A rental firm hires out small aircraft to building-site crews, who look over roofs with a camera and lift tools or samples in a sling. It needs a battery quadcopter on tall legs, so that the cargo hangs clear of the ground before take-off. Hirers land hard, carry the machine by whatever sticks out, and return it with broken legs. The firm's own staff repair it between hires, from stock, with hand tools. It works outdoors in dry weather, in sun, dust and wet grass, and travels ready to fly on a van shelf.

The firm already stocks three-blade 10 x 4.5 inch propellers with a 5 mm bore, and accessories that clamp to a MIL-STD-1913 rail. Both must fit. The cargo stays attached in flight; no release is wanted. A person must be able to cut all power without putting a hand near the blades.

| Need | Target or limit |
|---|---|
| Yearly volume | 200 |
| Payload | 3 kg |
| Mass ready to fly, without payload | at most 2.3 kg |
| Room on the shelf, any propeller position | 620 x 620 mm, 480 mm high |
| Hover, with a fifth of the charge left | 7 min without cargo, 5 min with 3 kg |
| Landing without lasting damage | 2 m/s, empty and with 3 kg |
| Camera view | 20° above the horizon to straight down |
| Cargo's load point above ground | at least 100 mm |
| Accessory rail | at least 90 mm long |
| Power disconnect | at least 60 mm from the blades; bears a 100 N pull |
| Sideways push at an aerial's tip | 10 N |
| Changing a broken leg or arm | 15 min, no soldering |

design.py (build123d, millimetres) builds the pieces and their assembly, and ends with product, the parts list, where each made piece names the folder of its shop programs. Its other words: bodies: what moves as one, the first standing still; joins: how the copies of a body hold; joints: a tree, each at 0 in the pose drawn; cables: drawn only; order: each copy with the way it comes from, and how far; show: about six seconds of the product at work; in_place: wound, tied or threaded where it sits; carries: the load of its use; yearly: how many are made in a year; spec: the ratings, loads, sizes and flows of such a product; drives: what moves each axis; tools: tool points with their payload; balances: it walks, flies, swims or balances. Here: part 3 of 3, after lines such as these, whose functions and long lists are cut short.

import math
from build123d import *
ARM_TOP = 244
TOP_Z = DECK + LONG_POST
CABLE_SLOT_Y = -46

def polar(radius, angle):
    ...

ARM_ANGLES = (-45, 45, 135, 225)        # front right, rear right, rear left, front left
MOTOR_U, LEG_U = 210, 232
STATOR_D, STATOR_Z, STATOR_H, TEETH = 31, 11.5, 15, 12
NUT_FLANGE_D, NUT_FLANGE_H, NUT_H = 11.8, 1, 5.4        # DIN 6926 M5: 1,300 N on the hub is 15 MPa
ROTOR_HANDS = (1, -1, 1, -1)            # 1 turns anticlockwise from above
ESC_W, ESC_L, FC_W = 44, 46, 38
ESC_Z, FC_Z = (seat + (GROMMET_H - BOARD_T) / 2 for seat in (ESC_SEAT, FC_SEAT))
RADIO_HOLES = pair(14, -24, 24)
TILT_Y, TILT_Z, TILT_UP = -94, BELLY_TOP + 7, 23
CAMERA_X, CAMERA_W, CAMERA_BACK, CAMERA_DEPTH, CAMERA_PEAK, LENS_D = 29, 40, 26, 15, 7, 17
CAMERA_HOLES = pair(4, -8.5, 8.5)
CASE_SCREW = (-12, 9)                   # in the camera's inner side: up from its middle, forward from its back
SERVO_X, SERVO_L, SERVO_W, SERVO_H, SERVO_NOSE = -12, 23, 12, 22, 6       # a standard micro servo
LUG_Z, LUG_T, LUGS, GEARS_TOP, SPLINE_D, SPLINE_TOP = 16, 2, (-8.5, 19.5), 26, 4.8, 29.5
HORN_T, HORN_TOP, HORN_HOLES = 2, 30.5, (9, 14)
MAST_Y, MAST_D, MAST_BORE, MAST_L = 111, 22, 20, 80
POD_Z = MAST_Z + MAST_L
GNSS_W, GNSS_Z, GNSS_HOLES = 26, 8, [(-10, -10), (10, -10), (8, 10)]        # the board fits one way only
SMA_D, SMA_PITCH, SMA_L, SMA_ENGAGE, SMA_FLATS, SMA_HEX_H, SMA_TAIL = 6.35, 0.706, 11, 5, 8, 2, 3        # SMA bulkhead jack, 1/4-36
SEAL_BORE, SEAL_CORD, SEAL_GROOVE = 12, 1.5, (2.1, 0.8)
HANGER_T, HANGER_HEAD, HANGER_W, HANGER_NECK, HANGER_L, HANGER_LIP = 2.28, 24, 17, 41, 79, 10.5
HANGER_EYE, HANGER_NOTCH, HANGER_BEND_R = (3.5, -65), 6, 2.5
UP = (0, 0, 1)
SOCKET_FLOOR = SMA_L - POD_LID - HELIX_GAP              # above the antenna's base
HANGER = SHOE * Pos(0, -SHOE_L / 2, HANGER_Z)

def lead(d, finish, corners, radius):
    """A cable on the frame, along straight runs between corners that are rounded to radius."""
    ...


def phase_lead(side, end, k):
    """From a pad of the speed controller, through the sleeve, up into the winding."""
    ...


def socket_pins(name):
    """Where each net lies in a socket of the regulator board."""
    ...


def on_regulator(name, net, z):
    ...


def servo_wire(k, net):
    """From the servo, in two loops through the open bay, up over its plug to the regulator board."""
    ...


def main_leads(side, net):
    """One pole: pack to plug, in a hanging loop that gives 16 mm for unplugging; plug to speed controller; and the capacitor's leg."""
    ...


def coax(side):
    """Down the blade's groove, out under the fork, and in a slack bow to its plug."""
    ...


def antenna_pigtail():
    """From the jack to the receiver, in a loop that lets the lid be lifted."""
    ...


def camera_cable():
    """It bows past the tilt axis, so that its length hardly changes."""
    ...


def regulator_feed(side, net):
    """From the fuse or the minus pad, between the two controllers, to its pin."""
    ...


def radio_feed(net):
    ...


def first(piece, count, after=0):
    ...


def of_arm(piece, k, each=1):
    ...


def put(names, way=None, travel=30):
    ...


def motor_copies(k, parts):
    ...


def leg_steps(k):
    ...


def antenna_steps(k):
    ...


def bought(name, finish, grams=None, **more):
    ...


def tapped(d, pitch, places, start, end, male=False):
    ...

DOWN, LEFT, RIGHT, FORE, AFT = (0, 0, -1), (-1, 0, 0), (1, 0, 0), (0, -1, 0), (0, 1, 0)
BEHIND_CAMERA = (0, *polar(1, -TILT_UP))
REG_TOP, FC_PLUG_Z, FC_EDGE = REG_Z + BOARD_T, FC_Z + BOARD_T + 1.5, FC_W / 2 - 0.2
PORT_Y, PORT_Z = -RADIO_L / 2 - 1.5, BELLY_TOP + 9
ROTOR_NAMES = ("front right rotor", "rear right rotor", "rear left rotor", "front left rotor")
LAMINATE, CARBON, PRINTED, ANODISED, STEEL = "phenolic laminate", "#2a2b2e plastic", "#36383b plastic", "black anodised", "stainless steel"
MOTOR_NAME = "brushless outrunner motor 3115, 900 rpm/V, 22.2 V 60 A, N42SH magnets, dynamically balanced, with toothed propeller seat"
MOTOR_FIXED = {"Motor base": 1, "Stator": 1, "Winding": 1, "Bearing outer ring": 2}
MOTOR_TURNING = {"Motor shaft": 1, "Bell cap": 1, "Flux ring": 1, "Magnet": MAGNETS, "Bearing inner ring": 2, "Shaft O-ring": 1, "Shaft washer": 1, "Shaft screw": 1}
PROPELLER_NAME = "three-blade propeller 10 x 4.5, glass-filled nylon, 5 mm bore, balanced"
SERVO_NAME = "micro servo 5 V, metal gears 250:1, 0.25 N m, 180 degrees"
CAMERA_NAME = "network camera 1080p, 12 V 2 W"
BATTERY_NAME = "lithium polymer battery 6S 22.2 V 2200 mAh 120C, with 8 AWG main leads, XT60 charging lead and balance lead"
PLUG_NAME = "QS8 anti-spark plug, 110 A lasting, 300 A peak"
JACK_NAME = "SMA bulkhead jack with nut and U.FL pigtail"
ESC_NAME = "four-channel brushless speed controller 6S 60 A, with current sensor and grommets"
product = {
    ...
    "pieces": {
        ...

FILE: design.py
        "Magnet": bought(MOTOR_NAME, "nickel", 0.92),
        "Shaft O-ring": bought(MOTOR_NAME, "black rubber", 0.02, material="rubber NBR"),
        "Shaft washer": bought(MOTOR_NAME, STEEL, 0.1),
        "Shaft screw": bought(MOTOR_NAME, STEEL, 0.5, threads=tapped(3, 0.5, [(0, 0)], 0, -6, male=True)),
        "Anticlockwise propeller": bought(f"{PROPELLER_NAME}, anticlockwise", "#343434 plastic", 17, material="PA6-GF30"),
        "Clockwise propeller": bought(f"{PROPELLER_NAME}, clockwise", "#343434 plastic", 17, material="PA6-GF30"),
        "Propeller nut": bought("flanged nylon-insert lock nut M5, DIN 6926", "blackened steel", 2, threads=tapped(5, 0.8, [(0, 0)], 0, NUT_H)),
        "Servo case": bought(SERVO_NAME, "black plastic", 12.5),
        "Servo output": bought(SERVO_NAME, "brass", 1, threads=tapped(2, 0.4, [(0, 0)], SPLINE_TOP, SPLINE_TOP - 5)),
        "Servo horn": bought("servo horn, 20 teeth", "aluminium", 0.8, material="aluminium 6061-T6", threads=tapped(2, 0.4, [(-x, 0) for x in HORN_HOLES], HORN_TOP, HORN_TOP - HORN_T)),
        "Camera": bought(CAMERA_NAME, "#4b4e52 paint", 22, threads=[
            *tapped(2, 0.4, CAMERA_HOLES, 0, 4.5), {"male": False, "d": 3, "pitch": 0.5, "from": [-CAMERA_W / 2, *CASE_SCREW], "to": [7 - CAMERA_W / 2, *CASE_SCREW]}]),
        "Lens barrel": bought(CAMERA_NAME, "aluminium", 3),
        "Lens": bought(CAMERA_NAME, "black glass", 0.1, material="glass"),
        "Speed controller": bought(ESC_NAME, "#17191c plastic", 18),
        "Flight controller": bought("flight controller 6S 2 W, with gyroscope, accelerometer, barometer and CAN", "#1d2b4a plastic", 10),
        "Feed fuse": bought("fuse 5 A 125 V, size 2410", "white plastic", 0.1),
        "Grommet": bought("silicone board grommet M3", "blue rubber", 0.1, material="silicone"),
        "Capacitor": bought("low-resistance capacitor 1000 uF 35 V", "#1b2540 plastic", 4),
        "Air radio": bought("air radio unit 2.4 and 5.8 GHz, 12 V 8 W", ANODISED, 55, threads=tapped(3, 0.5, RADIO_HOLES, 0, 6.5)),
        "Radiator": bought("printed dipole antenna 2.4 and 5.8 GHz", "green plastic", 1),
        "Coax plug": bought("MMCX plug, crimped on the antenna's lead", "gold", 0.3, material="brass C360"),
        "Satellite receiver": bought("satellite receiver and compass module, CAN, 5 V 0.5 W", "#1d2b4a plastic", 7),
        "Antenna jack": bought(JACK_NAME, "gold", 2.5, material="brass C360", threads=tapped(SMA_D, SMA_PITCH, [(0, 0)], SMA_L, 0, male=True)),
        "Jack nut": bought(JACK_NAME, "gold", 0.4, material="brass C360", threads=tapped(SMA_D, SMA_PITCH, [(0, 0)], 0, SMA_HEX_H)),
        "Antenna O-ring": {"bought": f"ORING {SEAL_BORE}x{SEAL_CORD}"},
        "Helical antenna": bought("helical satellite antenna, SMA", "black plastic", 18, threads=tapped(SMA_D, SMA_PITCH, [(0, 0)], SOCKET_FLOOR - SMA_ENGAGE, SOCKET_FLOOR)),
        "Battery": bought(BATTERY_NAME, "#1a1b1d plastic", 340),
        "Balance lead": bought(BATTERY_NAME, "red rubber", 1),
        "Balance plug": bought(BATTERY_NAME, "white plastic", 0.5),
        "Charge lead": bought(BATTERY_NAME, "black rubber", 1),
        "Charge plug": bought(BATTERY_NAME, "yellow plastic", 3.5),
        "Aircraft plug": bought(f"{PLUG_NAME}, male", "black plastic", 18),
        "Battery plug": bought(f"{PLUG_NAME}, female", "black plastic", 20),
        "Battery strap": bought("hook-and-loop battery strap 16 x 250, with buckle", "black fabric", 5, material="fabric"),
        "Lead sleeve": bought("braided sleeve 6 mm", "black fabric", 1, material="fabric"),
        "Servo sleeve": bought("silicone sleeve 4 x 0.5", "black rubber", 0.1, material="silicone"),
        "Arm tie": bought("cable tie 2.5 x 100", "black plastic", 0.2, material="PA6", flexible=True),
        "Capacitor tie": bought("cable tie 2.5 x 100", "black plastic", 0.2, material="PA6", flexible=True),
        "Board spacer": bought("nylon spacer 2.7 x 5 x 4", "white plastic", 0.1, material="PA6"),
        "Stack nut": bought("ISO4032 M3", "black plastic", 0.05, material="PA6"),
        # Screws and studs in metal threads are set with threadlocker, which is not listed as a join
        **{name: bought(size, STEEL) for size, names in {
            "CLINCH M3": ["Press nut"], "ROD M3x16": ["Stud"], "ISO7380 M3x10": ["Motor screw", "Bracket screw", "Housing screw"], "ISO7380 M3x12": ["Tail screw"],
            "ISO7380 M3x8": ["Deck screw", "Belly screw", "Roof screw", "Radio screw", "Rail screw"],
            "ISO7380 M3x16": ["Arm screw"], "ISO7380 M3x20": ["Long arm screw", "Holder screw"], "ISO7380 M3x30": ["Stack screw"], "ISO7380 M4x10": ["Hanger screw"],
            "ISO4762 M3x5": ["Case screw"], "ISO4762 M3x8": ["Post screw"], "ISO4762 M3x10": ["Cover screw", "Pinch screw"], "ISO4762 M3x16": ["Mast screw"], "ISO4762 M4x16": ["Lock screw"],
            "ISO4762 M2.5x12": ["Board screw"], "ISO4762 M2.5x16": ["Socket screw"],
            "ISO7045 M2x5": ["Horn screw"], "ISO7045 M2x6": ["Cradle screw"], "ISO7045 M2x8": ["Camera screw"],
            "TAPPING 2.2x6.5": ["Lug screw", "Pod screw"],
            "ISO4032 M2.5": ["Socket nut", "Board nut"], "ISO4032 M3": ["Mast nut", "Sensor nut"], "ISO4032 M4": ["Jam nut"]}.items() for name in names},
        **{name: bought(size, "blackened steel") for name, size in {
            "Blade screw": "ISO4762 M2.5x16", "Blade washer": "ISO7089 M2.5", "Blade nut": "ISO4032 M2.5", "Sensor screw": "ISO7380 M3x6"}.items()},
        "Shell insert": {"bought": "INSERT M3x4"},
    },
    "bodies": {
        "frame": ["Bottom plate-1"],
        **{name: [*motor_copies(k, MOTOR_TURNING), *of_arm("Propeller nut", k), f"{('Anticlockwise', 'Clockwise')[k % 2]} propeller-{k // 2 + 1}"] for k, name in enumerate(ROTOR_NAMES)},
        "camera": ["Servo output-1", "Servo horn-1", "Camera cradle-1", "Camera-1", "Lens barrel-1", "Lens-1", "Horn screw-1", "Case screw-1", *first("Cradle screw", 2), *first("Camera screw", 4)],
    },
    "joins": [
        *[[nut, plate, "press"] for plate, nuts in (("Middle plate-1", first("Press nut", 8)), ("Bottom plate-1", first("Press nut", 8, 8))) for nut in nuts],
        *[[copy, *of_arm(host, k), how] for k in range(4) for piece, each, host, how in (
            ("Leg plug", 1, "Leg", "glue"), ("Leg", 1, "Leg socket", "clamp"), ("Arm tie", 2, "Arm", "tie"), ("Arm tie", 2, "Lead sleeve", "tie")) for copy in of_arm(piece, k, each)],
        *[[f"{piece}-{n}", f"Antenna blade-{n}", "glue"] for piece in ("Radiator", "Antenna lid") for n in (1, 2)],
        # The knurled inserts are melted in, not pressed cold
        *[[copy, "Nose shell-1", "press"] for copy in first("Shell insert", 2)],
        *[[copy, host, "tie"] for copy in first("Battery strap", 2) for host in ("Battery-1", "Top plate-1")],
        ["Capacitor tie-1", "Capacitor-1", "tie"], ["Capacitor tie-1", "Bottom plate-1", "tie"],
        ["Balance lead-1", "Battery-1", "solder"], ["Balance lead-1", "Balance plug-1", "crimp"],
        ["Charge lead-1", "Battery-1", "solder"], ["Charge lead-1", "Charge plug-1", "solder"], ["Feed fuse-1", "Speed controller-1", "solder"],
        ["Battery plug-1", "Aircraft plug-1", "press"], *[[copy, "Air radio-1", "press"] for copy in first("Coax plug", 2)],        # by their sprung contacts
        ["Mast-1", "Mast socket-1", "clamp"], ["Pod-1", "Mast-1", "glue"],
        ["Battery pad-1", "Top plate-1", "glue"],
    ],
    "joints": [
        *[{"name": name, "type": "hinge", "on": "frame", "moves": name, "at": [*polar(MOTOR_U, angle), ARM_TOP + STATOR_Z + STATOR_H / 2], "axis": [0, 0, hand]}
          for name, angle, hand in zip(ROTOR_NAMES, ARM_ANGLES, ROTOR_HANDS)],
        {"name": "camera tilt", "type": "hinge", "on": "frame", "moves": "camera", "at": [SERVO_X + GEARS_TOP - 3, TILT_Y, TILT_Z], "axis": [1, 0, 0], "range": [0, TILT_UP + 90]},
    ],
    "drives": [
        # 0.0106 N m an ampere in the winding: 33 A lasting, at 10,700 rpm under the propeller, and 57 A peak, at 14,000
        *[{"joint": name, "by": [f"Stator-{k + 1}", f"Flux ring-{k + 1}"], "rated": 0.35, "peak": 0.6, "speed": 84000, "brake": False} for k, name in enumerate(ROTOR_NAMES)],
        {"joint": "camera tilt", "by": ["Servo case-1", "Servo output-1"], "rated": 0.08, "peak": 0.25, "speed": 500, "brake": False},
    ],
    "tools": [{"on": "Cargo hanger-1", "at": list((HANGER * Pos(HANGER_EYE[0], -HANGER_T / 2, HANGER_EYE[1])).position), "payload_kg": 3}],
    "carries": [{"on": ["Cargo hanger-1"], "newtons": 30}],
    "balances": True,       # it flies
    # Rails:  22.2 V from the battery, through the QS8 and two 8 AWG leads, to the speed controller and its capacitor. The pack gives 45 A in a loaded hover,
    #         86 A with all four motors at rated torque (4 x 392 W at 82%) and 193 A at peak (4 x 880 W), or 228 A when it sags to full duty.
    #         The plug bears 110 A lasting and 300 A peak, the pack 264 A; 228 A empties it in 35 s and warms the leads by 60 K
    #         22.2 V, 0.2 A from the speed controller to the flight controller, by the eight-way ribbon that also carries the motor commands and the current signal
    #         22.2 V, 1 A from the speed controller's pads to the regulator board: a 5 A fuse on the plus pad guards the wires, a 3 A fuse the board
    #         12 V, 1 A from the regulator board to the air radio, and on to the camera in its network cable
    #         5 V, 1 A from the regulator board to the servo; 5 V, 0.1 A from the flight controller to the satellite receiver, in the CAN cable
    # Motors: each on one 60 A channel of the speed controller, by its own three 16 AWG leads; no sensors and no brakes
    # Servo:  its pulse comes from the flight controller, by way of the regulator board; black is ground, red 5 V, white the pulse
    # Radio:  a serial cable to the flight controller, and a coaxial lead to each blade
    # Pack:   unprotected and unfused, as flight packs are: the flight controller watches its voltage and current and lands the aircraft
    # Stop:   a command to the flight controller, which wakes disarmed, or its lost-link failsafe; pulling the main plug down, under the tail, isolates everything
    "cables": [
        *[phase_lead(side, end, k) for side in (-1, 1) for end in (-1, 1) for k in range(3)],
        *main_leads(-1, "VBAT"), *main_leads(1, "GND"),
        *[servo_wire(k - 1, net) for k, net in enumerate(socket_pins("servo"))],
        coax(1), coax(-1), camera_cable(), antenna_pigtail(),
        lead(1.2, "grey rubber", [(0, 0.3 - ESC_L / 2, ESC_Z + 3), (0, -28, ESC_Z + 3), (0, -28, FC_PLUG_Z), (0, -FC_EDGE, FC_PLUG_Z)], 3.8),
        regulator_feed(-1, "VBAT"), regulator_feed(1, "GND"), radio_feed("+12V"), radio_feed("GND"),
        lead(2, "grey rubber", [(8, -FC_EDGE, FC_PLUG_Z), (8, -40, FC_PLUG_Z), on_regulator("controller", "PULSE", FC_PLUG_Z), on_regulator("controller", "PULSE", REG_TOP)], 7),
        lead(2, "grey rubber", [(-8, -FC_EDGE, FC_PLUG_Z), (-8, -28, FC_PLUG_Z), (-5.5, CABLE_SLOT_Y, FC_PLUG_Z), (-5.5, CABLE_SLOT_Y, PORT_Z), (-5.5, PORT_Y, PORT_Z)], 7),
        lead(3, "black rubber", [(-8, FC_EDGE, FC_PLUG_Z), (-8, 60, FC_PLUG_Z), (-7, 94, TOP_Z - 10), (0, MAST_Y, TOP_Z - 10), (0, MAST_Y, POD_Z + GNSS_Z - 3)], 9.5),
    ],
    "order": [
        put(["Bottom plate-1"]), put(first("Press nut", 8, 8), UP), put(["Arm key-1"], UP), *[put([name], (*polar(1, angle), 0), 45) for name, angle in zip(first("Arm", 4), ARM_ANGLES)],
        {"group": "middle plate", "steps": [put(["Middle plate-1"]), put(first("Press nut", 8), UP)]}, put(["@middle plate"], UP),
        put(first("Arm screw", 4) + first("Stack screw", 4), DOWN, 40), put(first("Short standoff", 4), UP), put(first("Long arm screw", 4), DOWN),
        put(first("Leg cap", 4), UP), put(first("Leg socket", 4), DOWN), put(first("Socket screw", 8), UP), put(first("Socket nut", 8), DOWN),
        *[put(motor_copies(k, MOTOR_FIXED | MOTOR_TURNING), UP) for k in range(4)], put(first("Motor screw", 16), DOWN),
        put(first("Lead sleeve", 4), UP), {"put": first("Arm tie", 8), "in_place": "tied"},
        put(first("Long standoff", 8), UP), put(first("Deck screw", 5), DOWN), put(first("Stud", 3), DOWN),
        put(["Capacitor-1"], UP), {"put": ["Capacitor tie-1"], "in_place": "tied"},
        # The main plug comes with its leads soldered on; they pass up through the slot and are soldered to the pads while these lie open
        put(["Aircraft plug-1"], DOWN), put(["Plug holder-1"], DOWN, 40), put(first("Holder screw", 2), DOWN),
        {"group": "speed controller", "steps": [put(["Speed controller-1"]), put(["Feed fuse-1"], UP), put(first("Grommet", 4), UP, 8)]}, put(["@speed controller"], UP), put(first("Stack nut", 4), UP),
        {"group": "flight controller", "steps": [put(["Flight controller-1"]), put(first("Grommet", 4, 4), UP, 8)]}, put(["@flight controller"], UP), put(first("Stack nut", 4, 4), UP),
        put(first("Board spacer", 4), UP), put(["Regulator board-1"], UP), put(first("Board screw", 4), UP), put(first("Board nut", 4), DOWN),
        put(["Servo housing-1"], DOWN), put(first("Housing screw", 2), DOWN, 40), put(["Servo case-1", "Servo output-1"], DOWN), put(first("Lug screw", 2), RIGHT), put(["Servo sleeve-1"], UP),
        {"group": "camera", "steps": [put(["Camera cradle-1"]), put(["Camera-1", "Lens barrel-1", "Lens-1"], [-c for c in BEHIND_CAMERA]), put(first("Camera screw", 4), BEHIND_CAMERA, 10),
                                      put(["Case screw-1"], LEFT), put(["Servo horn-1"], LEFT), put(first("Cradle screw", 2), RIGHT)]},
        put(["@camera"], RIGHT, 50), put(["Horn screw-1"], RIGHT),
        put(first("Long standoff", 9, 8), DOWN), put(first("Post screw", 6), UP),
        *antenna_steps(0), *antenna_steps(1), put(first("Bracket screw", 4), DOWN),
        {"group": "belly", "steps": [put(["Belly plate-1"]), put(["Rail-1"], DOWN), put(first("Rail screw", 3), UP), put(["Air radio-1"], UP), put(first("Radio screw", 4), DOWN)]},
        put(["@belly"], DOWN, 40), put(first("Belly screw", 9), DOWN), put(["Coax plug-1"], RIGHT), put(["Coax plug-2"], LEFT),
        {"group": "nose shell", "steps": [put(["Nose shell-1"]), put(first("Shell insert", 2), UP)]}, put(["@nose shell"], UP, 40), put(first("Side cover", 2), UP),
        # The straps are threaded through the loose top plate, and stay open until the pack is on
        {"group": "top plate", "steps": [put(["Top plate-1"]), put(["Battery pad-1"], UP), {"put": first("Battery strap", 2), "in_place": "threaded"}]},
        put(["@top plate"], UP, 60), put(first("Roof screw", 4), UP),
        put(["Nose cover-1"], UP), put(first("Cover screw", 6), UP),
        put(["Mast socket-1"], UP), put(first("Tail screw", 4), UP),

        {"group": "pod lid", "steps": [put(["Pod lid-1"]), put(["Antenna jack-1"], DOWN), put(["Jack nut-1"], UP)]},
        {"group": "mast", "steps": [put(["Pod-1"]), put(["Mast-1"], DOWN), put(["Satellite receiver-1"], UP), put(first("Pod screw", 3), UP), put(["@pod lid"], UP),
                                    put(first("Pod screw", 4, 3), UP), put(["Antenna O-ring-1"], UP), put(["Helical antenna-1"], UP)]},
        put(["@mast"], UP), put(["Mast screw-1"], RIGHT), put(["Mast nut-1"], LEFT),
        *[step for k in range(4) for step in leg_steps(k)],
        {"group": "hanger", "steps": [put(["Rail shoe-1"]), put(["Cargo hanger-1"], FORE), put(first("Hanger screw", 2) + first("Sensor screw", 2), FORE), put(first("Sensor nut", 2), AFT)]},
        put(["@hanger"], AFT, 70),
        {"group": "lock screw", "steps": [put(["Lock screw-1"]), put(["Jam nut-1"], UP)]}, put(["@lock screw"], DOWN),
        put(first("Anticlockwise propeller", 2) + first("Clockwise propeller", 2), UP), put(first("Propeller nut", 4), UP),
        put(["Battery-1", "Balance lead-1", "Balance plug-1", "Charge lead-1", "Charge plug-1"], UP, 50), put(["Battery plug-1"], DOWN, 16),
    ],
    "show": [
        {"move": {name: 360 for name in ROTOR_NAMES}, "seconds": 1.2},
        {"move": {**{name: 1440 for name in ROTOR_NAMES}, "camera tilt": TILT_UP + 90}, "seconds": 2.2, "steady": True},
        {"move": {**{name: 2160 for name in ROTOR_NAMES}, "camera tilt": TILT_UP}, "seconds": 1.5, "steady": True},
        {"move": {**{name: 2520 for name in ROTOR_NAMES}, "camera tilt": 0}, "seconds": 1.1},
    ],
    "spec": {"grams": 1800, "volts": 22.2},
}
